**Kick-off: flour shaker in the shape of a little man with a bowler hat**

A flour brand wants a shaker to send to home bakers who collect packet tokens. It stands on the worktop, dusts a board or thickens a sauce, and keeps the brand in sight. We need 100,000 a year.

What it must do:

- Hold at least one cup of flour, 240 ml, and take a scoop 55 mm wide when it is filled.
- Give a light sprinkle or a free pour. The user changes from one to the other with finger and thumb, without opening the flour store.
- Stay shut while it is shaken upside down, full, three times a second over a 100 mm stroke.
- Stand, full, on a surface tilted 8 degrees in any direction.
- Keep dust out of the flour between uses.
- Fit a mailing carton with 230 x 110 x 110 mm of room inside, and weigh no more than 200 g empty.

Flour may touch only food-contact plastics to EU 10/2011, and no adhesive. The flour store must be easy to empty and wipe out. The hat and suit are dark, the face and hands light, and these colours must not wear off in the hand.

We make it in our own plastics moulding shop. Our tools cannot turn a core out of a part, and an undercut that is pulled off a core may be at most 1 mm deep. Assembly has three people, at 1,600 hours each a year.

The cost aim is 3.00 euros ex works for material, moulding and assembly, with tooling budgeted apart. Please show which choices serve it.

## Design

**What the flour asks for**

I start with the load. Filled to the brim, the store holds some 260 ml, about 1.5 N of flour or 0.15 kg. Shaken at 3 Hz over a 100 mm stroke, it pushes on the outlet with 0.15 x (9.8 + 0.05 x (2π x 3)²) = 4.1 N. I design for 5 N. Hands load the figure more than flour does. I allow 0.6 N m on the hat, 1 N m on the filling closure and 0.15 N m on the outlet control.

Assembly has 4,800 hours for 100,000 figures, or 2.9 minutes each. That rules out small loose hardware.

**Where the flour goes**

The jacket is the obvious store. At the 110 mm width limit it could be about 85 mm across and hold some 300 ml, so volume does not rule it out. But the body has to be moulded in two halves, and their cemented seam would lie in the flour. The hand would also have to grip a body 110 mm wide.

I put the flour in the head instead, with a ribbed post under it that stands in the jacket. One moulding then holds most of it. The jacket can be 59 mm in diameter, 84 mm across the sleeves. The hat becomes the dust cover.

From the floor up, the shoes are 28 mm high, the hem is at 48, the collar at 109 and the brim at 153. The hat adds 52, which makes 205 mm. The brim, at 95 mm, is the widest feature.

**A face with an even wall**

The head is 82 mm across and its bore 77.6 mm at the rim. If head and neck were one piece, the core would have to leave through the neck. Even a straight neck with a 74.6 mm bore would leave the face (82 - 74.6) / 2 = 3.7 mm thick, which cools slowly and sinks. So the head is an open bowl with a 2.2 mm wall, and the neck is a ring cemented on its rim. 
The store's floor lies at the collar, 66 mm below the mouth. A hollow taper down into the jacket would hold some 36 ml more, but its end would lie 116 mm below the mouth, where wiping needs a brush. So the taper, from 42 to 28 mm over 50 mm, is a post of four ribs, with a ring 4 mm deep round their tops for the cement. The ribs thin from 2.2 mm at the floor to 1 mm at the end, so that they draw downward.

The neck carries the hat's thread on a 78 mm diameter and the lid's on a narrower mouth. The mouth's bore is 61.8 mm, which passes the 55 mm scoop.

**Two caps without a turning core**

A push-fit lid is simplest to mould, but its grip depends on a small difference between two large diameters, and moulding scatter can make it loose or stuck. A screw cap draws its deck down on the mouth's rim, so stop and seal do not depend on a diameter.

The shop cannot unscrew a core, and collapsing cores cool poorly and slow the moulding cycle, which works against the cost aim. I therefore give each cap three short lugs with 45 degree flanks that strip off a plain core. The bore's draft makes them up to 0.05 mm deeper toward their lower ends, so lugs of 1 mm would pass the shop's limit there. Mine are 0.9 mm deep, and 0.95 mm at the deepest point. If the hat swells evenly, that is 0.95 / 40.2 = 2.4% strain; for the lid it is 0.95 / 33.8 = 2.8%. Polystyrene would crack, so both caps are polypropylene. With 0.2 mm of radial play the threads overlap by 0.7 mm.

Three starts at 4 mm pitch give a 12 mm lead, and a cap is free after about a quarter turn. The lead angle is near 3 degrees, so friction holds it. The hat needs 0.6 / 0.084 = 7 N on each side of the crown, and the lid 1 / 0.072 = 14 N on each side of its ribs. The flour's 5 N is shared by three lugs.

**Sprinkle or pour**

Two flaps would work, but the user would have to shut one and open the other. I use one disc with a window, turned half a turn by a finger rib. It uncovers fifteen 3 mm holes or one 19 mm hole. At 0.15 N m the 52 mm rib sees 2.9 N at each end.

A steel ball and spring would give a crisp click, but they are bought, and slow to fit. The cost aim decides for a springy tongue moulded into the disc, which drops into a notch at each setting. Between settings it bends 1.05 mm. As a cantilever 15.7 mm long and 1.9 mm thick, it sees 1.5 x 1.9 x 1.05 / 15.7² = 1.2% strain, which polypropylene bears, as it takes some 3% repeatedly. In a notch it stays bent 0.35 mm, so the click will soften as it relaxes; how far is to be tested. A split stud snaps through the lid and serves as bearing and fastening. I estimate under 0.1 N m to leave a notch, still to be tested. The lid, tightened to 1 N m, should hold to about 0.8 N m, so turning the disc should not loosen it. Creep will lower that, and what is left after weeks has to be measured.

**The body below**

Everything that stays put is polystyrene, which is stiff and takes solvent cement. At this volume each piece earns its own injection mould. Each is moulded in its colour, so there is no coat to wear off; only eyes and mouth are to be painted, in recesses up to 0.8 mm deep; the paint is not in the model yet.

The suit splits into front and rear shells drawn fore and aft, with 1.8 mm walls, a stepped seam and five pins. The hands are separate because they are white, and they are cored from the wrist. The shoes draw upward as one pair and give a flat rim to stand on. A 2.4 mm sole closes them, set 0.2 mm above the floor so that it cannot rock the figure.

The head's post is cemented in the collar. A key at the back turns the face toward the toes. If the cement carried nothing, 1 N m would put 1 / 0.0218 = 46 N on the key, about 8.5 MPa of shear over its 3 mm width and the collar's 1.8 mm thickness.

**Putting it together**

The sole goes into the shoes. The hands are laid in the rear shell and the front shell closes over them. Then the suit goes into the shoes, the head into the collar and the neck on the head, with cement only outside the neck's spigot. The selector snaps on the lid, the lid screws on the neck, and the hat goes over both. There are no bought parts, and no wiring. To clean the store, the user takes off the hat and the lid.

**Check against the brief**

- **Volume, 100,000 a year:** every piece is moulded. The 2.9 minutes of assembly are to be tested by timing.
- **Capacity:** to be checked by filling. The model holds an estimated 228 ml up to the neck's shoulder and 262 ml to the brim. One cup thus comes up into the mouth, to (262 - 240) / 30.1 = 0.7 cm below its rim.
- **Scoop:** met, 61.8 mm for 55 mm.
- **Sprinkle and pour by finger and thumb:** met in layout; the feel of the click is to be tested.
- **Shaking:** the lugs carry 5 N easily, at 5 / (3 x 34) = 0.05 N per mm of their length, and the selector's hooks see only about 5 x (19 / 61.8)² = 0.5 N from the covered pouring hole. Leakage is to be tested, because the disc's flat face is its only seal, and two slots in it over the stud's barbs open onto the narrow gap round the stud.
- **Tilt:** met by estimate. The empty figure's 0.17 kg lies about 110 mm up and the flour's 0.15 kg about 144 mm, so the full centre of mass is (0.17 x 110 + 0.15 x 144) / 0.32 = 126 mm up. The heel is 20.5 mm behind the axis, so it tips backward, the worst way, at 9.2 degrees, against the 8 asked.
- **Dust:** to be tested. The hat has no holes and seats on a flange, but has no gasket. The disc has no closed setting, so a figure that is knocked over spills flour into its hat. Whether the brand wants one, with a third notch and a narrower window, is still to be asked.
- **Carton:** met, 205 x 95 x 95 mm in 230 x 110 x 110 mm.
- **Mass:** met by estimate. A sum by pieces gives about 170 g of the 200 g allowed, to be weighed.
- **Food contact:** food grades are to be ordered and migration tested. Cement stays out of the flour only if none squeezes past the spigot. Nothing in the model stops it yet: the spigot's end needs a tight land.
- **Emptying and wiping:** both are to be tested. Turned over, a little flour can rest on the neck's 15 degree shoulder and on the spigot's 1 mm end until it is shaken off. The mouth's rim is 68.5 mm above the collar and the floor 2.2 mm thick, so a cloth has to reach 68.5 - 2.2 = 66 mm down. Whether small hands with a cloth reach all of the floor is to be tried.
- **Colours:** met for the mouldings; the paint is to be rub tested.
- **Shop limits:** met by design. No core turns, and the lugs are at most 0.9 + 0.05 = 0.95 mm deep, against 1 mm; stripping is still to be tested.
- **Cost:** not costed, so the 3.00 euros are not shown. Material, moulding time and assembly have to be summed before release. Stripped lugs, the moulded spring, self-coloured plastic and no bought parts serve it.

Three more weak spots stay open. The tool blades that form the stud's barbs shut off at only 1 degree and will need upkeep; their slots must be redrawn with 3 degrees or more. The rib that steadies the post inside the shells has a sharp root. Under a 100 N grip only two of the post's edges press on it, with an estimated 13 MPa at that root, to be tested. A sharp corner can treble that, to about polystyrene's strength of 40 MPa, so the root must get a fillet. The post's own ribs meet the floor in sharp corners and are as thick as it there, so faint sinks may show inside the store, to be looked for on the first mouldings. The corners must be rounded and, if sinks show, the ribs made thinner there, the post shorter and the shells' rib that steadies it higher.

design.py (build123d, millimetres) builds the pieces and their assembly, and ends with product, the parts list, where each made piece names the folder of its shop programs. Its other words: bodies: what moves as one, the first standing still; joins: how the copies of a body hold; joints: a tree, each at 0 in the pose drawn; after: joints that move first; holds_by: the pair that keeps a setting, or hand, or load; flexible: thin and springy; stops: copies that meet at the end of a range; order: each copy with the way it comes from, and how far; show: about six seconds of the product at work; comes_out: pulls right out; bends: pressed aside as the other moves; carries: the load of its use; yearly: how many are made in a year; spec: the ratings, loads, sizes and flows of such a product; lead: screwed in along its way; drives: what moves each axis.

FILE: design.py
"""Flour shaker in the shape of a little man with a bowler hat. He looks along +X."""

from functools import cache
from math import asin, copysign, cos, degrees, radians, sin, tan

from build123d import *


# Heights above the soles
HEIGHT = 205
BRIM_Z = 153
COLLAR_Z = 109
CUFF_Z = 61
HEM_Z = 48
SHOE_H = 28

# All mouldings
WALL = 1.8
DRAFT = 1
BORE_DRAFT = 0.7
ROOT_R = 0.6  # in inside corners
LEAD_IN = 0.4
BOND = 0.1  # gap on each side that the cement fills

# Hat
HAT_H = HEIGHT - BRIM_Z
CROWN_D = 84.2
CROWN_CORNER_R = 25
CROWN_TOP_R = 90
BRIM_D = 95
BRIM_T = 4.4
BRIM_BLEND_R = 0.8
BRIM_HOLLOW_D = 89.6  # cores the brim out from below, and hides the neck's flange
BRIM_HOLLOW_R = 1

# Head
HEAD_H = BRIM_Z - COLLAR_Z
HEAD_D = 82
CHEEK_R = 26
CHEEK_SLOPE = 1.5
CHIN_DIP = 1.5  # the cheeks' curve would end so far below the collar
EYE_D = 7.4
EYE_SPACING = 29
EYE_Z = 35.5
EYE_DOME_R = 11
EYE_SUNK = 0.2
SMILE_R = 12
SMILE_GROOVE_R = 1.7
SMILE_Z = 25
SMILE_ENDS_Z = 22.5
FACE_DEPTH = 0.8

# Inside of the head, and the post under it: with the neck it holds 262 ml of flour up to the mouth's rim
HEAD_WALL = 2.2  # the same from the floor to the rim
TAPER_TOP_D = 42
TAPER_END_D = 28
TAPER_L = 50
TAPER_END_R = 5
POST_RING_H = 4  # cemented in the collar; below this ring the post is only ribs
KEY_W = 3  # clocks the face to the toes
KEY_H = 3
KEY_OUT = 1.5

# Threads of hat and lid: right hand, three starts, free after a quarter turn
STARTS = 3
PITCH = 4
LEAD = STARTS * PITCH
THREAD_DEPTH = 0.9  # the bore's draft adds up to 0.05, and no more than 1 strips off a core
THREAD_PLAY = 0.2  # radial
THREAD_OVERLAP = THREAD_DEPTH - THREAD_PLAY
THREAD_CREST_W = 0.8
THREAD_CREST_R = 0.4
THREAD_FLANK = 45  # centres the cap as it tightens, and is the ramp on which its thread strips
NECK_THREAD_ANGLE = 104  # each start, at its full height
CAP_THREAD_ANGLE = 60
RUN_OUT = 6  # degrees in which each end of a thread sinks to a point

# Neck: a ring on the head's rim, with the hat's thread below and the lid's above
SPIGOT_L = 6
SPIGOT_END_T = 1  # it thins toward its end, so that flour slides past
FLANGE_D = 85  # the hat seats on it
FLANGE_T = 2
NECK_H = 13  # plain above its thread, to guide the hat on straight
NECK_SLOPE = 15  # from the neck in to the mouth
MOUTH_D = 65.4
MOUTH_H = 24.5
HAT_THREAD_Z = 6.7  # middle of each start, above the head's rim
LID_THREAD_Z = -5  # the same, from the mouth's rim
NECK_D = CROWN_D - 2 * (WALL + HAT_THREAD_Z * tan(radians(DRAFT)) + THREAD_PLAY + THREAD_DEPTH)
RIM_Z = BRIM_Z + MOUTH_H

# Jacket, sleeves and legs
JACKET_H = COLLAR_Z - HEM_Z
JACKET_D = 59
SHOULDER_R = 8
HEM_R = 1.5
HEM_SLOPE = 4  # draft under the hem
ARMS_W = 84
SLEEVE_DEPTH = 22
SLEEVE_BEND_R = 19
SLEEVE_SIDE_R = 22
SLEEVE_CORNER_R = 6
SLEEVE_EDGE_Y = 30.5
SLEEVE_BEVEL = 30  # the sleeve's inner face turns in toward the jacket
CUFF_H = CUFF_Z - HEM_Z
CUFF_R = 0.8
LEG_D = 32
LEG_Y = 11.5
LEG_BLEND_R = 2
ANKLE_DEPTH = 2  # the legs stand so deep in the shoes
LEG_L = HEM_Z - SHOE_H + ANKLE_DEPTH
BAR_HEIGHTS = (19.5, 37)  # raised bars on the chest, above the hem
BAR_L = 38
BAR_R = 1.1
BAR_OUT = 0.8
BAR_END_R = 1.3

# Inside of the shells
LIP_H = 1.2  # stepped seam
SEAT_RIB_T = 1.2  # steadies the end of the head's post
SEAT_RIB_X = 7  # it begins clear of the sleeves
SEAT_RIB_Z = 19.5
PIN_D = 2
PIN_L = 3
POST_D = 2.6  # carries a pin
BOSS_D = 4  # holds a socket
SOCKET_L = 9
PIN_Y = 34.5  # in the sleeves
PIN_HEIGHTS = (23, 44)
LEG_PIN_Z = -12

HAND_H = 10
HAND_STEP = 0.5  # in from the cuff
HAND_TAPER = 3
KNUCKLE_R = 3.5
FINGER_W = 2  # the forefinger stands a little lower than the rest of the fist
FINGER_OUT = 0.6
FINGER_SLOPE = 30
THUMB_X = 6.5
THUMB_W = 4
THUMB_H = 8
THUMB_R = 0.7
THUMB_WEB = (0.5, 2)  # the step behind the thumb slopes between these depths under the cuff
TENON_Y = 35.6
TENON_L = 17
TENON_W = 7.4
TENON_H = 3
TENON_WALL = 1.4

# Shoes: each is an egg on the floor that draws in to a ring round the ankle
SHOE_L = 54.5
SHOE_W = 39.5
SHOE_X = 6.5
SHOE_Y = 16.5
SHOE_SPLAY = 16
SHOE_FULLNESS = 2.4  # 2 would be an ellipse
SHOE_SWELL = 0.12  # wider at the toe than at the heel
ANKLE_D = 33.8
SHOE_ROWS = [(0, 0), (6, 0.01), (12, 0.04), (18, 0.14), (23, 0.35), (26, 0.63), (SHOE_H, 1)]  # height, share of the way drawn in
SHOE_BLEND_R = 1
GATE_RELIEF_D = 6  # room for the shells' gate marks under the left leg
GATE_RELIEF_H = 0.4
SOLE_T = 2.4
SOLE_SUNK = 0.2  # so that the figure stands on the shoes' rim
SOLE_RIM = 1  # wall that is left round the sole

# Sifter lid
LID_D = 71
LID_T = 1.5
SKIRT_H = 9.5
LID_RIBS = 36  # for the fingers
LID_RIB_W = 2.4
LID_RIB_OUT = 0.5
FENCE_H = 5.2  # raised ring round the selector
FLARE_H = 3  # its flared top leads the selector's nose in
FLARE_W = 1.3
GUTTER_W = 4  # inside the ring: the selector bears only round the outlets
GUTTER_DEPTH = 0.2
HUB_H = 5
HUB_T = 1.2
POUR_D = 19
OUTLET_R = 18.5
SIFT_D = 3
SIFT_ROWS = [(12, 3, 28), (18, 5, 19), (24, 7, 14)]  # radius, holes, angle between them
LUG_W = 3
LUG_OUT = 1.8
NOTCH_FLANKS = (20, 40)  # from the tangent; the tongue climbs the flatter one tip first, so that it does not dig in

# Selector
SELECTOR_D = 66
SELECTOR_T = 1.5
PLAY = 0.25  # radial
WINDOW_RADII = (8.5, 28.5)
WINDOW_ANGLE = 104
GRIP_L = 52
GRIP_H = 5
GRIP_T = 1.6
STUD_D = 11
STUD_T = 1.5
STUD_PLAY = 0.15  # radial
BEARING_L = 3
HOOK_W = 4.5
BARB_OUT = 0.8
BARB_H = 2.6
BARB_LAND = 0.6
BARB_SLOPE = 25  # wedges under the hub: takes up its tolerance and draws the disc down
BARB_BITE = 0.17  # the slope begins so far above the hub's end
SLIT_W = 1.2
TONGUE_W = 1.9
TONGUE_H = 3.6  # taller than wide, so that it gives inward and not upward
TONGUE_SLIT = 1.6
TONGUE_ANGLE = 28  # from its root to the nose
RIM_RIB_START = 95  # degrees; the rib runs on into the tongue
TONGUE_TIP = 4  # degrees past the nose
NOSE_R = 1.5
NOSE_OUT = 1.3
NOSE_PRELOAD = 0.35  # the notches are so much too shallow for the nose
NOSE_ANGLE = 190
NOSE_CENTRE_R = SELECTOR_D / 2 + NOSE_OUT - NOSE_R

ON_BASE = (Align.CENTER, Align.CENTER, Align.MIN)
UNDER_BASE = (Align.CENTER, Align.CENTER, Align.MAX)
FROM_AXIS = (Align.MIN, Align.CENTER)


def lean(length, angle=DRAFT):
    """How far a face at this angle runs out over this length."""
    return length * tan(radians(angle))


def polar(radius, angle):
    return radius * cos(radians(angle)), radius * sin(radians(angle))


def sector(inner, outer, start, angle):
    """Part of a ring, anticlockwise from start."""
    with BuildSketch() as ring:
        with BuildLine():
            a = CenterArc((0, 0), inner, start, angle)
            b = CenterArc((0, 0), outer, start, angle)
            Line(a @ 0, b @ 0)
            Line(a @ 1, b @ 1)
        make_face()
    return ring.sketch


def thread_ridge(crest_r, angle, way):
    """One start, so many degrees long between its run-outs, with its middle on +X at z = 0. way: 1 on a neck, -1 in a cap."""
    crest, depth = THREAD_CREST_W / 2, THREAD_DEPTH + THREAD_PLAY
    root, root_r = crest + lean(depth, THREAD_FLANK), crest_r - way * depth
    with BuildPart() as ridge:
        with BuildLine() as path:
            Helix(LEAD, LEAD * angle / 360, crest_r)
        with BuildSketch(Plane.XZ) as section:
            Polygon((root_r, -root), (crest_r, -crest), (crest_r, crest), (root_r, root), align=None)
            fillet(section.vertices().filter_by(lambda v: abs(v.X - crest_r) < 0.01), THREAD_CREST_R)
        sweep(path=path.line, is_frenet=True)
        for end, tip in zip(ridge.faces().filter_by(GeomType.PLANE).sort_by(Axis.Z), (-RUN_OUT, angle + RUN_OUT)):
            loft([end, Vertex(*polar(root_r, tip), LEAD * tip / 360)], ruled=True)
    return ridge.part.moved(Location((0, 0, -LEAD * angle / 720), -angle / 2))


def neck_thread(neck_d):
    """All starts on a neck of this diameter, with their middles at z = 0."""
    ridge = thread_ridge(neck_d / 2 + THREAD_DEPTH, NECK_THREAD_ANGLE, 1)
    return [place * ridge for place in PolarLocations(0, STARTS)]


def cap_thread(neck_d):
    """All starts of the cap for that neck. Screwed home, each bears under the middle of one of the neck's."""
    ridge = thread_ridge(neck_d / 2 + THREAD_PLAY, CAP_THREAD_ANGLE, -1)
    under = Pos(0, 0, -THREAD_CREST_W - lean(THREAD_OVERLAP, THREAD_FLANK))
    return [under * place * ridge for place in PolarLocations(0, STARTS)]


def crown(inset=0):
    """The hat's dome as a solid, smaller by inset."""
    r, over, dome_r = CROWN_D / 2 - inset, HAT_H + 1, CROWN_TOP_R - inset
    with BuildPart() as dome:
        with BuildSketch(Plane.XZ) as half:
            Polygon((0, 0), (r, 0), (r - lean(over), over), (0, over), align=None)
            with Locations((0, HAT_H - CROWN_TOP_R)):
                Circle(dome_r, mode=Mode.INTERSECT)
            fillet(half.vertices().sort_by(Axis.X)[-2], CROWN_CORNER_R - inset)
        revolve(axis=Axis.Z)
    return dome.part


def make_hat():
    """Origin: middle of the brim's underside."""
    hollow, thread = crown(WALL), cap_thread(NECK_D)
    with BuildPart() as hat:
        add(crown())
        with BuildSketch(Plane.XZ):
            with Locations((BRIM_D / 2, 0)):
                SlotOverall(BRIM_D / 4, BRIM_T, align=(Align.MAX, Align.MIN))
        revolve(axis=Axis.Z)
        fillet(hat.edges().filter_by_position(Axis.Z, BRIM_T, BRIM_T).sort_by(SortBy.RADIUS)[0], BRIM_BLEND_R)
        add(hollow, mode=Mode.SUBTRACT)
        # The floor of the hollow under the brim seats on the neck's flange
        with BuildPart(mode=Mode.SUBTRACT) as under_brim:
            Cone(BRIM_HOLLOW_D / 2, BRIM_HOLLOW_D / 2 - lean(FLANGE_T), FLANGE_T, align=ON_BASE)
            fillet(under_brim.edges().sort_by(Axis.Z)[-1], BRIM_HOLLOW_R)
        chamfer(hat.edges().filter_by_position(Axis.Z, FLANGE_T, FLANGE_T).sort_by(SortBy.RADIUS)[0], LEAD_IN)
        with Locations((0, 0, HAT_THREAD_Z)):
            add(thread)
    return hat.part


def bowl(inset=0):
    """The head's face as a solid, smaller by inset."""
    r, floor = HEAD_D / 2 - inset, inset - CHIN_DIP
    with BuildPart() as solid:
        with BuildSketch(Plane.XZ) as half:
            Polygon((0, floor), (r - lean(HEAD_H, CHEEK_SLOPE), floor), (r, HEAD_H), (0, HEAD_H), align=None)
            fillet(half.vertices().sort_by(Axis.X)[-2], CHEEK_R - inset)
        revolve(axis=Axis.Z)
    return solid.part


def smile():
    """A round groove that follows the face."""
    face = bowl(FACE_DEPTH - SMILE_GROOVE_R)
    arc = [polar(SMILE_R, angle) for angle in range(180, 361, 12)]
    with BuildPart() as groove:
        with BuildLine() as path:
            Spline([face.find_intersection_points(Axis((HEAD_D, y, SMILE_Z + z), (-1, 0, 0)))[0][0] for y, z in arc])
        with BuildSketch(Plane(path.line @ 0, z_dir=path.line % 0)):
            Circle(SMILE_GROOVE_R)
        sweep(path=path.line)
        split(bisect_by=Plane.XY.offset(SMILE_ENDS_Z), keep=Keep.BOTTOM)
    return groove.part


def taper(gap=0):
    """The outline of the head's post, hanging into the jacket from z = 0."""
    with BuildPart() as cone:
        Cone(TAPER_END_D / 2 + gap, TAPER_TOP_D / 2 + gap, TAPER_L, align=UNDER_BASE)
        fillet(cone.edges().sort_by(Axis.Z)[0], TAPER_END_R)
    return cone.part


def flour_room():
    """The inside of the head. It narrows all the way down to a flat floor, so that it empties and its core draws."""
    with BuildPart() as room:
        add(bowl(HEAD_WALL))
        split(bisect_by=Plane.XY.offset(HEAD_WALL))
    return room.part


def post_gaps():
    """The room between the post's four ribs, open below. The ribs stand diagonally, so that the shells' seat ribs meet them all."""
    ring_r = TAPER_TOP_D / 2 - HEAD_WALL
    with BuildPart() as gaps:
        Cone(ring_r + lean(POST_RING_H, BORE_DRAFT), ring_r, POST_RING_H, align=UNDER_BASE)
        with Locations((0, 0, -POST_RING_H)):
            Cylinder(TAPER_TOP_D / 2, TAPER_L, align=UNDER_BASE)
        for angle in (45, 135):
            with BuildSketch():
                Rectangle(2 * TAPER_TOP_D, HEAD_WALL, rotation=angle)
            extrude(amount=-TAPER_L - POST_RING_H, taper=BORE_DRAFT, mode=Mode.SUBTRACT)
    return gaps.part


def make_head():
    """Origin: middle of the seat that stands on the collar."""
    eye_r = HEAD_D / 2 - lean(HEAD_H - EYE_Z, CHEEK_SLOPE)
    eye_angle = degrees(asin(EYE_SPACING / 2 / eye_r))
    with BuildPart() as head:
        add(bowl())
        split(bisect_by=Plane.XY)
        add(taper())
        fillet(head.edges().filter_by_position(Axis.Z, 0, 0).sort_by(SortBy.LENGTH)[0], ROOT_R)
        with Locations((-TAPER_TOP_D / 2, 0)):
            Box(2 * KEY_OUT, KEY_W, KEY_H, align=UNDER_BASE)
        add(flour_room(), mode=Mode.SUBTRACT)
        add(post_gaps(), mode=Mode.SUBTRACT)
        chamfer(head.edges().group_by(Axis.Z)[-1].sort_by(SortBy.RADIUS)[0], LEAD_IN)
        add(smile(), mode=Mode.SUBTRACT)
        # Each eye is a round recess with a domed floor
        with BuildPart(mode=Mode.SUBTRACT):
            with BuildSketch(Plane.YZ):
                with Locations((EYE_SPACING / 2, EYE_Z), (-EYE_SPACING / 2, EYE_Z)):
                    Circle(EYE_D / 2)
            extrude(amount=HEAD_D / 2)
            add(bowl(FACE_DEPTH), mode=Mode.SUBTRACT)
            with Locations([(*polar(eye_r - EYE_SUNK - EYE_DOME_R, side * eye_angle), EYE_Z) for side in (1, -1)]):
                Sphere(EYE_DOME_R, rotation=(0, 0, 180), mode=Mode.SUBTRACT)
    return head.part


def make_neck():
    """A piece of its own, so that the head's core can be as wide as the face. Origin: middle of the flange's underside."""
    neck_r, mouth_r, spigot_r = NECK_D / 2, MOUTH_D / 2, HEAD_D / 2 - HEAD_WALL - BOND
    end_r, step_z, inside = spigot_r - lean(SPIGOT_L, CHEEK_SLOPE), NECK_H + lean(neck_r - mouth_r, NECK_SLOPE), lean(WALL, 45 - NECK_SLOPE / 2)
    shoulder, throat = (neck_r, NECK_H), (mouth_r - WALL + lean(MOUTH_H - step_z, BORE_DRAFT), step_z - inside)
    under_shoulder, root = (neck_r - WALL, NECK_H - inside), (mouth_r, step_z)
    hat_thread, lid_thread = neck_thread(NECK_D), neck_thread(MOUTH_D)
    with BuildPart() as neck:
        # Up the outside from the spigot's end to the mouth's rim, and down the bore
        with BuildSketch(Plane.XZ) as wall:
            Polygon((end_r - SPIGOT_END_T, -SPIGOT_L), (end_r, -SPIGOT_L), (spigot_r, 0), (FLANGE_D / 2, 0), (FLANGE_D / 2, FLANGE_T), (neck_r, FLANGE_T),
                    shoulder, root, (mouth_r, MOUTH_H), (mouth_r - WALL, MOUTH_H), throat, under_shoulder, (neck_r - WALL + lean(NECK_H, BORE_DRAFT), 0), align=None)
            fillet([wall.vertices().sort_by_distance(corner)[0] for corner in (shoulder, throat)], 2 * ROOT_R)
            fillet([wall.vertices().sort_by_distance(corner)[0] for corner in (under_shoulder, root, (neck_r, FLANGE_T), (FLANGE_D / 2, FLANGE_T))], ROOT_R)
            chamfer(wall.vertices().sort_by_distance((mouth_r, MOUTH_H))[0], LEAD_IN)
        revolve(axis=Axis.Z)
        with Locations((0, 0, HAT_THREAD_Z)):
            add(hat_thread)
        with Locations((0, 0, MOUTH_H + LID_THREAD_Z)):
            add(lid_thread)
    return neck.part


def sleeve_section(inset, inner_y):
    """Level section of the left sleeve from inner_y outward."""
    with BuildSketch() as section:
        with Locations((0, inner_y)):
            Rectangle(SLEEVE_DEPTH - 2 * inset, ARMS_W / 2, align=(Align.CENTER, Align.MIN))
        with Locations((0, ARMS_W / 2 - SLEEVE_SIDE_R)):
            Circle(SLEEVE_SIDE_R - inset, mode=Mode.INTERSECT)
        fillet(section.vertices().group_by(Axis.Y)[1], SLEEVE_CORNER_R - inset)
    return section.sketch


def drafted_floor(z):
    """A plane that rises from the seam toward the front, for draft."""
    return Plane((0, 0, z), z_dir=(-lean(1), 0, 1))


def half_sleeve(inset):
    """The front half of the left sleeve, smaller by inset."""
    bend_y, bend_z = ARMS_W / 2 - SLEEVE_BEND_R, JACKET_H - SLEEVE_BEND_R
    inner_face = Plane((SLEEVE_DEPTH / 2, SLEEVE_EDGE_Y), z_dir=polar(1, 90 + SLEEVE_BEVEL))
    with BuildPart() as sleeve:
        with BuildSketch(Plane.XY.offset(bend_z)) as section:
            add(sleeve_section(inset, bend_y))
        revolve(section.sketch, Axis((0, bend_y, bend_z), (1, 0, 0)), 90)
        extrude(section.sketch, amount=bend_z, dir=(0, 0, -1))
        split(bisect_by=drafted_floor(CUFF_H + inset))
        fillet(sleeve.faces().sort_by(Axis.Z)[0].edges().sort_by(Axis.Y)[1:], CUFF_R)
        split(bisect_by=Plane.YZ)
        split(bisect_by=inner_face.offset(inset))
    return sleeve.part


def legs_section(inset=0):
    """Level section through both legs."""
    with BuildSketch() as section:
        with Locations((0, LEG_Y), (0, -LEG_Y)):
            Circle(LEG_D / 2 + LEG_BLEND_R)
        offset(amount=-LEG_BLEND_R - inset)
    return section.sketch


@cache
def half_suit(inset=0):
    """The front half of jacket, sleeves and legs as a solid, smaller by inset."""
    r, top = JACKET_D / 2 - inset, JACKET_H - inset
    sleeve = half_sleeve(inset)
    with BuildPart() as suit:
        with BuildSketch(Plane.XZ) as half:
            Polygon((0, inset - lean(r, HEM_SLOPE)), (r, inset), (r, top), (0, top), align=None)
            hem, shoulder = half.vertices().group_by(Axis.X)[-1].sort_by(Axis.Y)
            fillet(shoulder, SHOULDER_R - inset)
            fillet(half.vertices().sort_by_distance(hem)[0], max(HEM_R - inset, ROOT_R))
        revolve(axis=Axis.Z)
        with BuildSketch(Plane.XY.offset(CUFF_H)):
            add(legs_section(inset))
        extrude(amount=-CUFF_H - LEG_L - 1)
        split(bisect_by=drafted_floor(inset - LEG_L))
        fillet(suit.faces().sort_by(Axis.Z)[0].edges(), ROOT_R)
        split(bisect_by=Plane.YZ)
        add(sleeve)
        add(sleeve.mirror(Plane.XZ))
    return suit.part


def seam_face(inset):
    """The suit's section at the seam."""
    return half_suit(inset).faces().filter_by(Plane.YZ).sort_by(Axis.X)[0]


def pin_places():
    return Locations((0, LEG_PIN_Z), *[(y, z) for y in (PIN_Y, -PIN_Y) for z in PIN_HEIGHTS])


def shell_openings():
    """The ways through the suit for the head's post, with a lead-in, and for the hands' tenons."""
    with BuildPart() as openings:
        with Locations((0, 0, JACKET_H)):
            add(taper(BOND))
            Cone(TAPER_TOP_D / 2 - ROOT_R, TAPER_TOP_D / 2 + ROOT_R, 2 * ROOT_R, align=UNDER_BASE)
        with BuildSketch(Plane.XY.offset(CUFF_H - 1)):
            with Locations((0, TENON_Y), (0, -TENON_Y)):
                Ellipse(TENON_L / 2 + BOND, TENON_W / 2 + BOND)
        extrude(amount=TENON_H + 1)
    return openings.part


def plain_shell(boss_d):
    """What the two shells share: wall, seat rib and bosses, on the +X side."""
    with BuildPart() as shell:
        add(half_suit())
        add(half_suit(WALL), mode=Mode.SUBTRACT)
        with BuildPart():
            with BuildSketch(Plane.YZ.offset(SEAT_RIB_X)):
                with Locations((0, SEAT_RIB_Z)):
                    Rectangle(JACKET_D - WALL, SEAT_RIB_T)
            extrude(amount=JACKET_D / 2, taper=-BORE_DRAFT)
            with BuildSketch(Plane.YZ):
                with pin_places():
                    Circle(boss_d / 2)
            extrude(amount=LEG_D / 2, taper=-DRAFT)
            add(half_suit(WALL / 2), mode=Mode.INTERSECT)
    return shell.part


def chest_bars():
    """The two raised bars on the chest, with round ends."""
    with BuildPart() as bars:
        with BuildSketch(Plane.YZ):
            with Locations([(BAR_R - BAR_OUT - JACKET_D / 2, z) for z in BAR_HEIGHTS]):
                Circle(BAR_R)
        revolve(axis=Axis.Z, revolution_arc=180)
        with BuildSketch(Plane.YZ):
            with Locations([(0, z) for z in BAR_HEIGHTS]):
                SlotOverall(BAR_L, 2 * BAR_END_R)
        extrude(amount=JACKET_D, mode=Mode.INTERSECT)
    return bars.part


def make_front_shell():
    """Origin: middle of the hem, on the seam."""
    with BuildPart() as shell:
        add(plain_shell(POST_D))
        add(chest_bars())
        extrude(seam_face(WALL / 2) - seam_face(WALL), amount=LIP_H, dir=(-1, 0, 0))
        with BuildSketch(Plane.YZ):
            with pin_places():
                Circle(PIN_D / 2)
        extrude(amount=-PIN_L, taper=DRAFT)
        chamfer(shell.edges().group_by(Axis.X)[0], LEAD_IN)
        add(shell_openings(), mode=Mode.SUBTRACT)
    return shell.part


def make_rear_shell():
    """Origin: middle of the hem, on the seam."""
    with BuildPart() as shell:
        add(plain_shell(BOSS_D).mirror(Plane.YZ))
        with BuildPart(mode=Mode.SUBTRACT):
            extrude(seam_face(WALL / 2 - BOND) - seam_face(WALL + 2 * BOND), amount=LIP_H + 2 * BOND, dir=(-1, 0, 0))
        with BuildSketch(Plane.YZ):
            with pin_places():
                Circle(PIN_D / 2 + BOND)
        extrude(amount=-SOCKET_L, taper=DRAFT, mode=Mode.SUBTRACT)
        add(shell_openings(), mode=Mode.SUBTRACT)
        with Locations((-TAPER_TOP_D / 2, 0, JACKET_H)):
            Box(2 * (KEY_OUT + BOND), KEY_W + 2 * BOND, KEY_H + 1, align=UNDER_BASE, mode=Mode.SUBTRACT)
    return shell.part


def hand_hollow():
    """The room that cores a hand out from the wrist."""
    length, width, depth = TENON_L - 2 * TENON_WALL, TENON_W - 2 * TENON_WALL, TENON_H + HAND_H - FINGER_OUT - WALL
    with BuildPart() as hollow:
        with BuildSketch(Plane.XY.offset(TENON_H)):
            Ellipse(length / 2, width / 2)
        with BuildSketch(Plane.XY.offset(TENON_H - depth)):
            with Locations((-TENON_WALL, 0)):
                Ellipse(length / 2 - TENON_WALL - lean(depth), width / 2 - lean(depth))
        loft()
        fillet(hollow.faces().sort_by(Axis.Z)[0].edges(), ROOT_R)
    return hollow.part


def fist(height):
    """The hand's plain body, hanging from the wrist."""
    with BuildPart() as body:
        with BuildSketch():
            with Locations((0, -TENON_Y)):
                add(sleeve_section(HAND_STEP, SLEEVE_EDGE_Y))
        extrude(amount=-height, taper=HAND_TAPER)
        fillet(body.edges().group_by(Axis.Z)[0].sort_by(Axis.Y)[1:], KNUCKLE_R)
    return body.part


def make_left_hand():
    """A fist with its thumb in front. Origin: middle of the tenon, at the wrist."""
    thumb_side = Plane.XZ.rotated((-HAND_TAPER, 0, 0)).offset(TENON_Y - SLEEVE_EDGE_Y - THUMB_W - lean(HAND_H, HAND_TAPER))
    with BuildPart() as hand:
        add(fist(HAND_H))
        split(bisect_by=Plane((THUMB_X - FINGER_W, 0, -HAND_H), z_dir=(1, 0, lean(1, FINGER_SLOPE))))
        add(fist(HAND_H - FINGER_OUT))
        with BuildSketch(thumb_side):
            Polygon((THUMB_X, -HAND_H), (SLEEVE_DEPTH / 2, -HAND_H), (SLEEVE_DEPTH / 2, -THUMB_WEB[0]), (THUMB_X + lean(HAND_H), -THUMB_WEB[1]), align=None)
        extrude(amount=-SLEEVE_DEPTH, mode=Mode.SUBTRACT)
        with Locations((THUMB_X, 0, -THUMB_H)):
            Box(SLEEVE_DEPTH, SLEEVE_DEPTH, HAND_H, align=(Align.MIN, Align.CENTER, Align.MAX), mode=Mode.SUBTRACT)
        fillet(hand.faces().filter_by(Plane.XY).filter_by_position(Axis.Z, -THUMB_H, -THUMB_H).edges().sort_by(Axis.X)[-1], THUMB_R)
        with BuildSketch():
            Ellipse(TENON_L / 2, TENON_W / 2)
        extrude(amount=TENON_H)
        add(hand_hollow(), mode=Mode.SUBTRACT)
    return hand.part


def make_right_hand():
    """The left hand's mirror image."""
    with BuildPart() as hand:
        add(make_left_hand().mirror(Plane.XZ))
    return hand.part


def shoe_section(inset=0, z=0, share=0):
    """The left shoe's footprint, or its section at height z, drawn in by that share toward the ankle."""
    points, less = [], inset + lean(z)
    for angle in range(195, 555, 30):
        c, s = polar(1, angle)
        full_c, full_s = (copysign(abs(v) ** (2 / SHOE_FULLNESS), v) for v in (c, s))
        egg = Vector((SHOE_L / 2 - less) * full_c, (SHOE_W / 2 * (1 + SHOE_SWELL * c) - less) * full_s)
        foot = Vector(SHOE_X, SHOE_Y) + egg.rotate(Axis.Z, SHOE_SPLAY)
        ankle = Vector(0, LEG_Y) + Vector(polar(ANKLE_D / 2 - inset, angle + SHOE_SPLAY))
        points.append(foot + (ankle - foot) * share)
    return Face(Wire(Edge.make_spline(points, periodic=True, parameters=list(range(len(points) + 1)))))


def shoe(inset=0):
    """The left shoe as a solid, smaller by inset."""
    with BuildPart() as solid:
        for z, share in SHOE_ROWS:
            with BuildSketch(Plane.XY.offset(z - inset * (z / SHOE_H) ** 2)):
                add(shoe_section(inset, z, share))
        loft()
    return solid.part


def make_shoes():
    """Both shoes in one, open below. Origin: on the floor, under the figure's axis."""
    well_z = SHOE_H - ANKLE_DEPTH
    with BuildPart() as shoes:
        add(shoe())
        with BuildPart(mode=Mode.SUBTRACT) as room:
            add(shoe(WALL))
            split(bisect_by=Plane.XY.offset(well_z - WALL), keep=Keep.BOTTOM)
            fillet(room.faces().sort_by(Axis.Z)[-1].edges(), ROOT_R)
        with BuildSketch():
            add(shoe_section(SOLE_RIM))
        extrude(amount=SOLE_SUNK + SOLE_T, mode=Mode.SUBTRACT)
        split(bisect_by=Plane.XZ, keep=Keep.BOTTOM)
        mirror(about=Plane.XZ)
        creases = shoes.edges().filter_by(lambda e: e.bounding_box().size.Z > well_z)
        fillet(creases, SHOE_BLEND_R)
        # The well's floor follows the draft under the legs, so that they seat upright
        with BuildPart(mode=Mode.SUBTRACT):
            with BuildSketch(Plane.XZ):
                Polygon((0, well_z), (LEG_D, well_z + lean(LEG_D)), (LEG_D, HEM_Z), (-LEG_D, HEM_Z), (-LEG_D, well_z + lean(LEG_D)), align=None)
            extrude(amount=LEG_D, both=True)
            with BuildSketch():
                add(legs_section(-BOND))
            extrude(amount=HEM_Z, mode=Mode.INTERSECT)
        with Locations((0, LEG_Y, well_z)):
            Hole(GATE_RELIEF_D / 2, GATE_RELIEF_H)
    return shoes.part


def make_sole():
    """Origin: on its underside, on the figure's axis."""
    with BuildPart() as sole:
        with BuildSketch():
            add(shoe_section(SOLE_RIM + BOND))
        extrude(amount=SOLE_T)
        chamfer(sole.faces().sort_by(Axis.Z)[-1].edges(), LEAD_IN)
        split(bisect_by=Plane.XZ, keep=Keep.BOTTOM)
        mirror(about=Plane.XZ)
    return sole.part


def make_lid():
    """Sifting holes toward +X, pouring hole toward -X. Origin: middle of the deck's underside."""
    r, top, fence_r, hub_r = LID_D / 2, LID_T + FENCE_H, SELECTOR_D / 2 + PLAY, STUD_D / 2 + STUD_PLAY
    bore_r = MOUTH_D / 2 + THREAD_DEPTH + THREAD_PLAY + lean(LID_THREAD_Z, BORE_DRAFT)
    foot = (bore_r + lean(SKIRT_H, BORE_DRAFT), -SKIRT_H)
    ahead, behind = NOTCH_FLANKS
    apex = Vector(polar(NOSE_R / cos(radians(ahead + behind) / 2), (ahead - behind) / 2))
    thread = cap_thread(MOUTH_D)
    with BuildPart() as lid:
        # Skirt, deck and the ring round the selector. The thread draws the deck down on the mouth's rim, which is the seal
        with BuildSketch(Plane.XZ) as half:
            Polygon((0, 0), (bore_r, 0), foot, (r, -SKIRT_H), (r - lean(SKIRT_H + top), top),
                    (fence_r + FLARE_W, top), (fence_r, top - FLARE_H), (fence_r, LID_T), (0, LID_T), align=None)
            fillet(half.vertices().sort_by_distance((r, top))[0], LEAD_IN)
            chamfer(half.vertices().sort_by_distance(foot)[0], LEAD_IN)
        revolve(axis=Axis.Z)
        Cone(hub_r + HUB_T, hub_r + HUB_T + lean(HUB_H), HUB_H, align=UNDER_BASE)
        fillet(lid.edges().filter_by_position(Axis.Z, 0, 0).filter_by(GeomType.CIRCLE), ROOT_R)
        with BuildSketch(Plane.XY.offset(-SKIRT_H)):
            with PolarLocations(r, LID_RIBS):
                Rectangle(2 * LID_RIB_OUT, LID_RIB_W)
        extrude(amount=SKIRT_H + top - FLARE_H, taper=DRAFT)
        with Locations((0, 0, LID_THREAD_Z)):
            add(thread)
        with BuildSketch(Plane.XY.offset(LID_T)):
            Circle(fence_r)
            Circle(fence_r - GUTTER_W, mode=Mode.SUBTRACT)
        extrude(amount=-GUTTER_DEPTH, mode=Mode.SUBTRACT)
        # A lug ends the selector's half turn, and a flat V at each end takes the selector's nose
        with Locations((0, fence_r - LUG_OUT, LID_T - GUTTER_DEPTH)):
            Box(LUG_W, LUG_OUT + LEAD_IN, FENCE_H - FLARE_H, align=(Align.CENTER, Align.MIN, Align.MIN))
        with BuildSketch(Plane.XY.offset(LID_T - GUTTER_DEPTH)):
            with PolarLocations(NOSE_CENTRE_R - NOSE_PRELOAD, 2, NOSE_ANGLE):
                Polygon(apex, apex + polar(2 * NOSE_R, 90 + ahead), apex + polar(2 * NOSE_R, 270 - behind), align=None)
        extrude(amount=FENCE_H + GUTTER_DEPTH, mode=Mode.SUBTRACT)
        # Bearing hole and the two outlets
        with BuildSketch(Plane.XY.offset(LID_T)):
            Circle(hub_r)
            with Locations((-OUTLET_R, 0)):
                Circle(POUR_D / 2)
            for radius, count, step in SIFT_ROWS:
                with PolarLocations(radius, count, -step * (count - 1) / 2, step * count):
                    Circle(SIFT_D / 2)
        extrude(amount=-LID_T, mode=Mode.SUBTRACT)
        Cone(hub_r + lean(HUB_H), hub_r, HUB_H, align=UNDER_BASE, mode=Mode.SUBTRACT)
        chamfer(lid.edges().filter_by_position(Axis.Z, LID_T, LID_T).sort_by_distance((0, 0, LID_T))[0], LEAD_IN)
    return lid.part


def hook_windows():
    """The room above the two barbs, through which the mould forms them."""
    r, root, out = STUD_D / 2, BARB_BITE - LID_T - HUB_H, lean(HUB_H + LID_T + SELECTOR_T)
    tip = root - lean(SLIT_W, BARB_SLOPE)
    with BuildPart() as windows:
        with BuildSketch(Plane.XZ):
            Polygon((r, root), (r + SLIT_W, tip), (r + SLIT_W + out, SELECTOR_T), (r - out, SELECTOR_T), align=None)
        revolve(axis=Axis.Z)
        with BuildSketch(Plane.XY.offset(SELECTOR_T)):
            Rectangle(2 * STUD_D, HOOK_W + SLIT_W)
        extrude(amount=tip - SELECTOR_T, taper=DRAFT, mode=Mode.INTERSECT)
    return windows.part


def make_selector():
    """Its window lies toward +X. Origin: middle of the disc's underside."""
    r, stud_r, catch = SELECTOR_D / 2, STUD_D / 2, -LID_T - HUB_H
    slit_r, slit_angle = r - TONGUE_W - TONGUE_SLIT, degrees(TONGUE_SLIT / r)
    with BuildPart() as selector:
        with BuildSketch():
            Circle(r)
            with BuildSketch(mode=Mode.SUBTRACT) as window:
                add(sector(*WINDOW_RADII, -WINDOW_ANGLE / 2, WINDOW_ANGLE))
                fillet(window.vertices(), SIFT_D)
            # Half of the rim is set back for the lid's lug
            with BuildSketch(mode=Mode.SUBTRACT):
                with Locations((-LUG_W / 2, 0)):
                    Rectangle(SELECTOR_D, 2 * SELECTOR_D, align=FROM_AXIS)
                Circle(r - LUG_OUT, mode=Mode.SUBTRACT)
            # A slit frees the springy tongue that carries the nose
            add(sector(slit_r, r - TONGUE_W, NOSE_ANGLE - TONGUE_ANGLE, TONGUE_ANGLE + TONGUE_TIP), mode=Mode.SUBTRACT)
            add(sector(slit_r, r + SLIT_W, NOSE_ANGLE + TONGUE_TIP, slit_angle), mode=Mode.SUBTRACT)
        extrude(amount=SELECTOR_T)
        # The tongue and its nose stand higher than the disc, and run on as a rib behind the root
        with BuildSketch(Plane.XZ.rotated((0, 0, RIM_RIB_START))):
            with Locations((r - TONGUE_W / 2, SELECTOR_T)):
                Trapezoid(TONGUE_W, TONGUE_H - SELECTOR_T, 90 - DRAFT, align=(Align.CENTER, Align.MIN))
        revolve(axis=Axis.Z, revolution_arc=NOSE_ANGLE + TONGUE_TIP - RIM_RIB_START)
        with Locations(polar(NOSE_CENTRE_R, NOSE_ANGLE)):
            Cone(NOSE_R, NOSE_R - lean(TONGUE_H), TONGUE_H, align=ON_BASE)
        # Finger rib
        with BuildPart():
            with BuildSketch(Plane.XY.offset(SELECTOR_T)):
                Rectangle(GRIP_T, GRIP_L)
            extrude(amount=GRIP_H, taper=DRAFT)
            fillet(edges().group_by(Axis.Z)[-1].filter_by(Axis.X), GRIP_H - 1)
        fillet(selector.edges().filter_by_position(Axis.Z, SELECTOR_T, SELECTOR_T).filter_by(lambda e: abs(e.center().X) < GRIP_T and abs(e.center().Y) <= GRIP_L / 2 + 0.01), ROOT_R)
        # Stud: two bearing arcs, and between them two hooks that snap under the lid's hub
        with BuildPart():
            with BuildSketch(Plane.XZ):
                Polygon((stud_r - STUD_T, catch - BARB_H), (stud_r - LEAD_IN, catch - BARB_H), (stud_r + BARB_OUT, catch - BARB_LAND),
                        (stud_r + BARB_OUT, 0), (stud_r - STUD_T - lean(BARB_H - catch), 0), align=None)
            revolve(axis=Axis.Z)
            with BuildSketch():
                Rectangle(2 * STUD_D, HOOK_W)
            extrude(amount=catch - BARB_H, taper=DRAFT, mode=Mode.INTERSECT)
        with BuildPart():
            Cylinder(stud_r, BEARING_L, align=UNDER_BASE)
            chamfer(edges().sort_by(Axis.Z)[0], LEAD_IN)
            Hole(stud_r - STUD_T)
            Box(2 * STUD_D, HOOK_W + 2 * SLIT_W, 2 * STUD_D, mode=Mode.SUBTRACT)
        add(hook_windows(), mode=Mode.SUBTRACT)
    return selector.part


if __name__ == "__main__":
    assembly = Compound(children=[
        Location((0, 0, 0)) * make_shoes(),  # Shoes-1
        Location((0, 0, SOLE_SUNK)) * make_sole(),  # Sole-1
        Location((0, 0, HEM_Z)) * make_front_shell(),  # Front shell-1
        Location((0, 0, HEM_Z)) * make_rear_shell(),  # Rear shell-1
        Location((0, TENON_Y, CUFF_Z)) * make_left_hand(),  # Left hand-1
        Location((0, -TENON_Y, CUFF_Z)) * make_right_hand(),  # Right hand-1
        Location((0, 0, COLLAR_Z)) * make_head(),  # Head-1
        Location((0, 0, BRIM_Z)) * make_neck(),  # Neck-1
        Location((0, 0, RIM_Z)) * make_lid(),  # Sifter lid-1
        Location((0, 0, RIM_Z + LID_T)) * make_selector(),  # Selector-1
        Location((0, 0, BRIM_Z)) * make_hat(),  # Hat-1
    ])

UP = [0, 0, 1]
HAT_LIFT = 72
HAT_OFF = 360 * HAT_LIFT / LEAD
LID_LIFT = 12
LID_OFF = 360 * LID_LIFT / LEAD
POUR = 180  # the selector's window lies over the sifting holes at 0, and over the pouring hole here
FLOUR_N = 1.5  # 260 ml of flour, up to the rim
SHAKE_N = 5  # that flour on the lid, shaken upside down three times a second
product = {
    "name": "Bowler-hatted flour shaker",
    "yearly": 100000,
    "pieces": {
        "Hat": {"folder": "hat", "material": "PP", "finish": "black plastic"},  # its thread is stripped off the core, which polystyrene would not bear
        "Head": {"folder": "head", "material": "PS", "finish": "#e9ddb4 plastic"},
        "Neck": {"folder": "neck", "material": "PS", "finish": "#e9ddb4 plastic"},
        "Front shell": {"folder": "front_shell", "material": "PS", "finish": "black plastic"},
        "Rear shell": {"folder": "rear_shell", "material": "PS", "finish": "black plastic"},
        "Left hand": {"folder": "left_hand", "material": "PS", "finish": "#f3eee2 plastic"},
        "Right hand": {"folder": "right_hand", "material": "PS", "finish": "#f3eee2 plastic"},
        "Shoes": {"folder": "shoes", "material": "PS", "finish": "black plastic"},
        "Sole": {"folder": "sole", "material": "PS", "finish": "black plastic"},
        "Sifter lid": {"folder": "sifter_lid", "material": "PP", "finish": "white plastic"},
        "Selector": {"folder": "selector", "material": "PP", "finish": "white plastic", "flexible": True},  # only its tongue and its two hooks give
    },
    "bodies": {"figure": ["Shoes-1"], "hat": ["Hat-1"], "lid": ["Sifter lid-1"], "selector": ["Selector-1"]},
    "joins": [  # solvent cement throughout
        ["Sole-1", "Shoes-1", "glue"],
        ["Front shell-1", "Rear shell-1", "glue"],
        ["Front shell-1", "Shoes-1", "glue"],
        ["Rear shell-1", "Shoes-1", "glue"],
        ["Left hand-1", "Rear shell-1", "glue"],
        ["Right hand-1", "Rear shell-1", "glue"],
        ["Left hand-1", "Front shell-1", "glue"],
        ["Right hand-1", "Front shell-1", "glue"],
        ["Head-1", "Front shell-1", "glue"],
        ["Head-1", "Rear shell-1", "glue"],
        ["Neck-1", "Head-1", "glue"],  # outside the spigot, away from the flour
    ],
    "joints": [
        {"name": "hat", "type": "screw", "on": "figure", "moves": "hat", "at": [0, 0, BRIM_Z], "axis": UP, "pitch": LEAD, "range": [0, HAT_OFF], "comes_out": True},
        {"name": "lid", "type": "screw", "on": "figure", "moves": "lid", "at": [0, 0, RIM_Z], "axis": UP, "pitch": LEAD, "range": [0, LID_OFF], "comes_out": True, "after": {"hat": HAT_OFF}},
        # The selector's hooks snap it to the lid; its tongue is the detent
        {"name": "selector", "type": "hinge", "on": "lid", "moves": "selector", "at": [0, 0, RIM_Z + LID_T], "axis": UP, "range": [0, POUR], "after": {"hat": HAT_OFF}, "holds_by": ["Selector-1", "Sifter lid-1"]},
    ],
    "drives": [],  # all three axes are worked by hand: there is no motor, supply, board or cable
    "stops": [
        {"joint": "hat", "at": 0, "between": ["Hat-1", "Neck-1"]},
        {"joint": "lid", "at": 0, "between": ["Sifter lid-1", "Neck-1"]},
        {"joint": "selector", "at": 0, "between": ["Selector-1", "Sifter lid-1"]},
        {"joint": "selector", "at": POUR, "between": ["Selector-1", "Sifter lid-1"]},
    ],
    "bends": [["Selector-1", "Sifter lid-1"]],  # the lid's ring presses the selector's tongue aside between the two notches
    "carries": [{"on": ["Head-1"], "newtons": FLOUR_N}],
    "spec": {
        "size": [BRIM_D, BRIM_D, HEIGHT],
        "grams": 170,
        "loads": [
            {"on": "Sifter lid-1", "newtons": SHAKE_N, "way": UP},
            {"joint": "hat", "newton_metres": 0.6},
            {"joint": "lid", "newton_metres": 1},  # so tightened, it lets go at 0.8 N m, ten times what turns the selector
            {"joint": "selector", "newton_metres": 0.15},
        ],
    },
    "order": [
        {"group": "feet", "steps": [{"put": ["Shoes-1"]}, {"put": ["Sole-1"], "from": [0, 0, -1], "travel": 10}]},
        {"put": ["@feet"]},
        {"group": "suit", "steps": [
            {"put": ["Rear shell-1"]},
            {"put": ["Left hand-1", "Right hand-1"], "from": [1, 0, 0], "travel": 25},
            {"put": ["Front shell-1"], "from": [1, 0, 0], "travel": 25},
        ]},
        {"put": ["@suit"], "from": UP, "travel": 10},
        {"put": ["Head-1"], "from": UP, "travel": TAPER_L + 10},
        {"put": ["Neck-1"], "from": UP, "travel": 70},
        {"group": "top", "steps": [{"put": ["Sifter lid-1"]}, {"put": ["Selector-1"], "from": UP, "travel": 25}]},
        {"put": ["@top"], "path": [[0, 0, PITCH], [0, 0, 95]], "lead": LEAD, "at": [0, 0, RIM_Z]},
        {"put": ["Hat-1"], "path": [[0, 0, PITCH], [0, 0, 150]], "lead": LEAD, "at": [0, 0, BRIM_Z]},
    ],
    "show": [
        {"move": {"hat": HAT_OFF}, "seconds": 1.5},
        {"move": {"selector": POUR}, "seconds": 1},
        {"move": {"selector": 0}, "seconds": 1},
        {"move": {"lid": LID_OFF}, "seconds": 0.7},
        {"move": {"lid": 0}, "seconds": 0.6},
        {"move": {"hat": 0}, "seconds": 1.5},
    ],
}
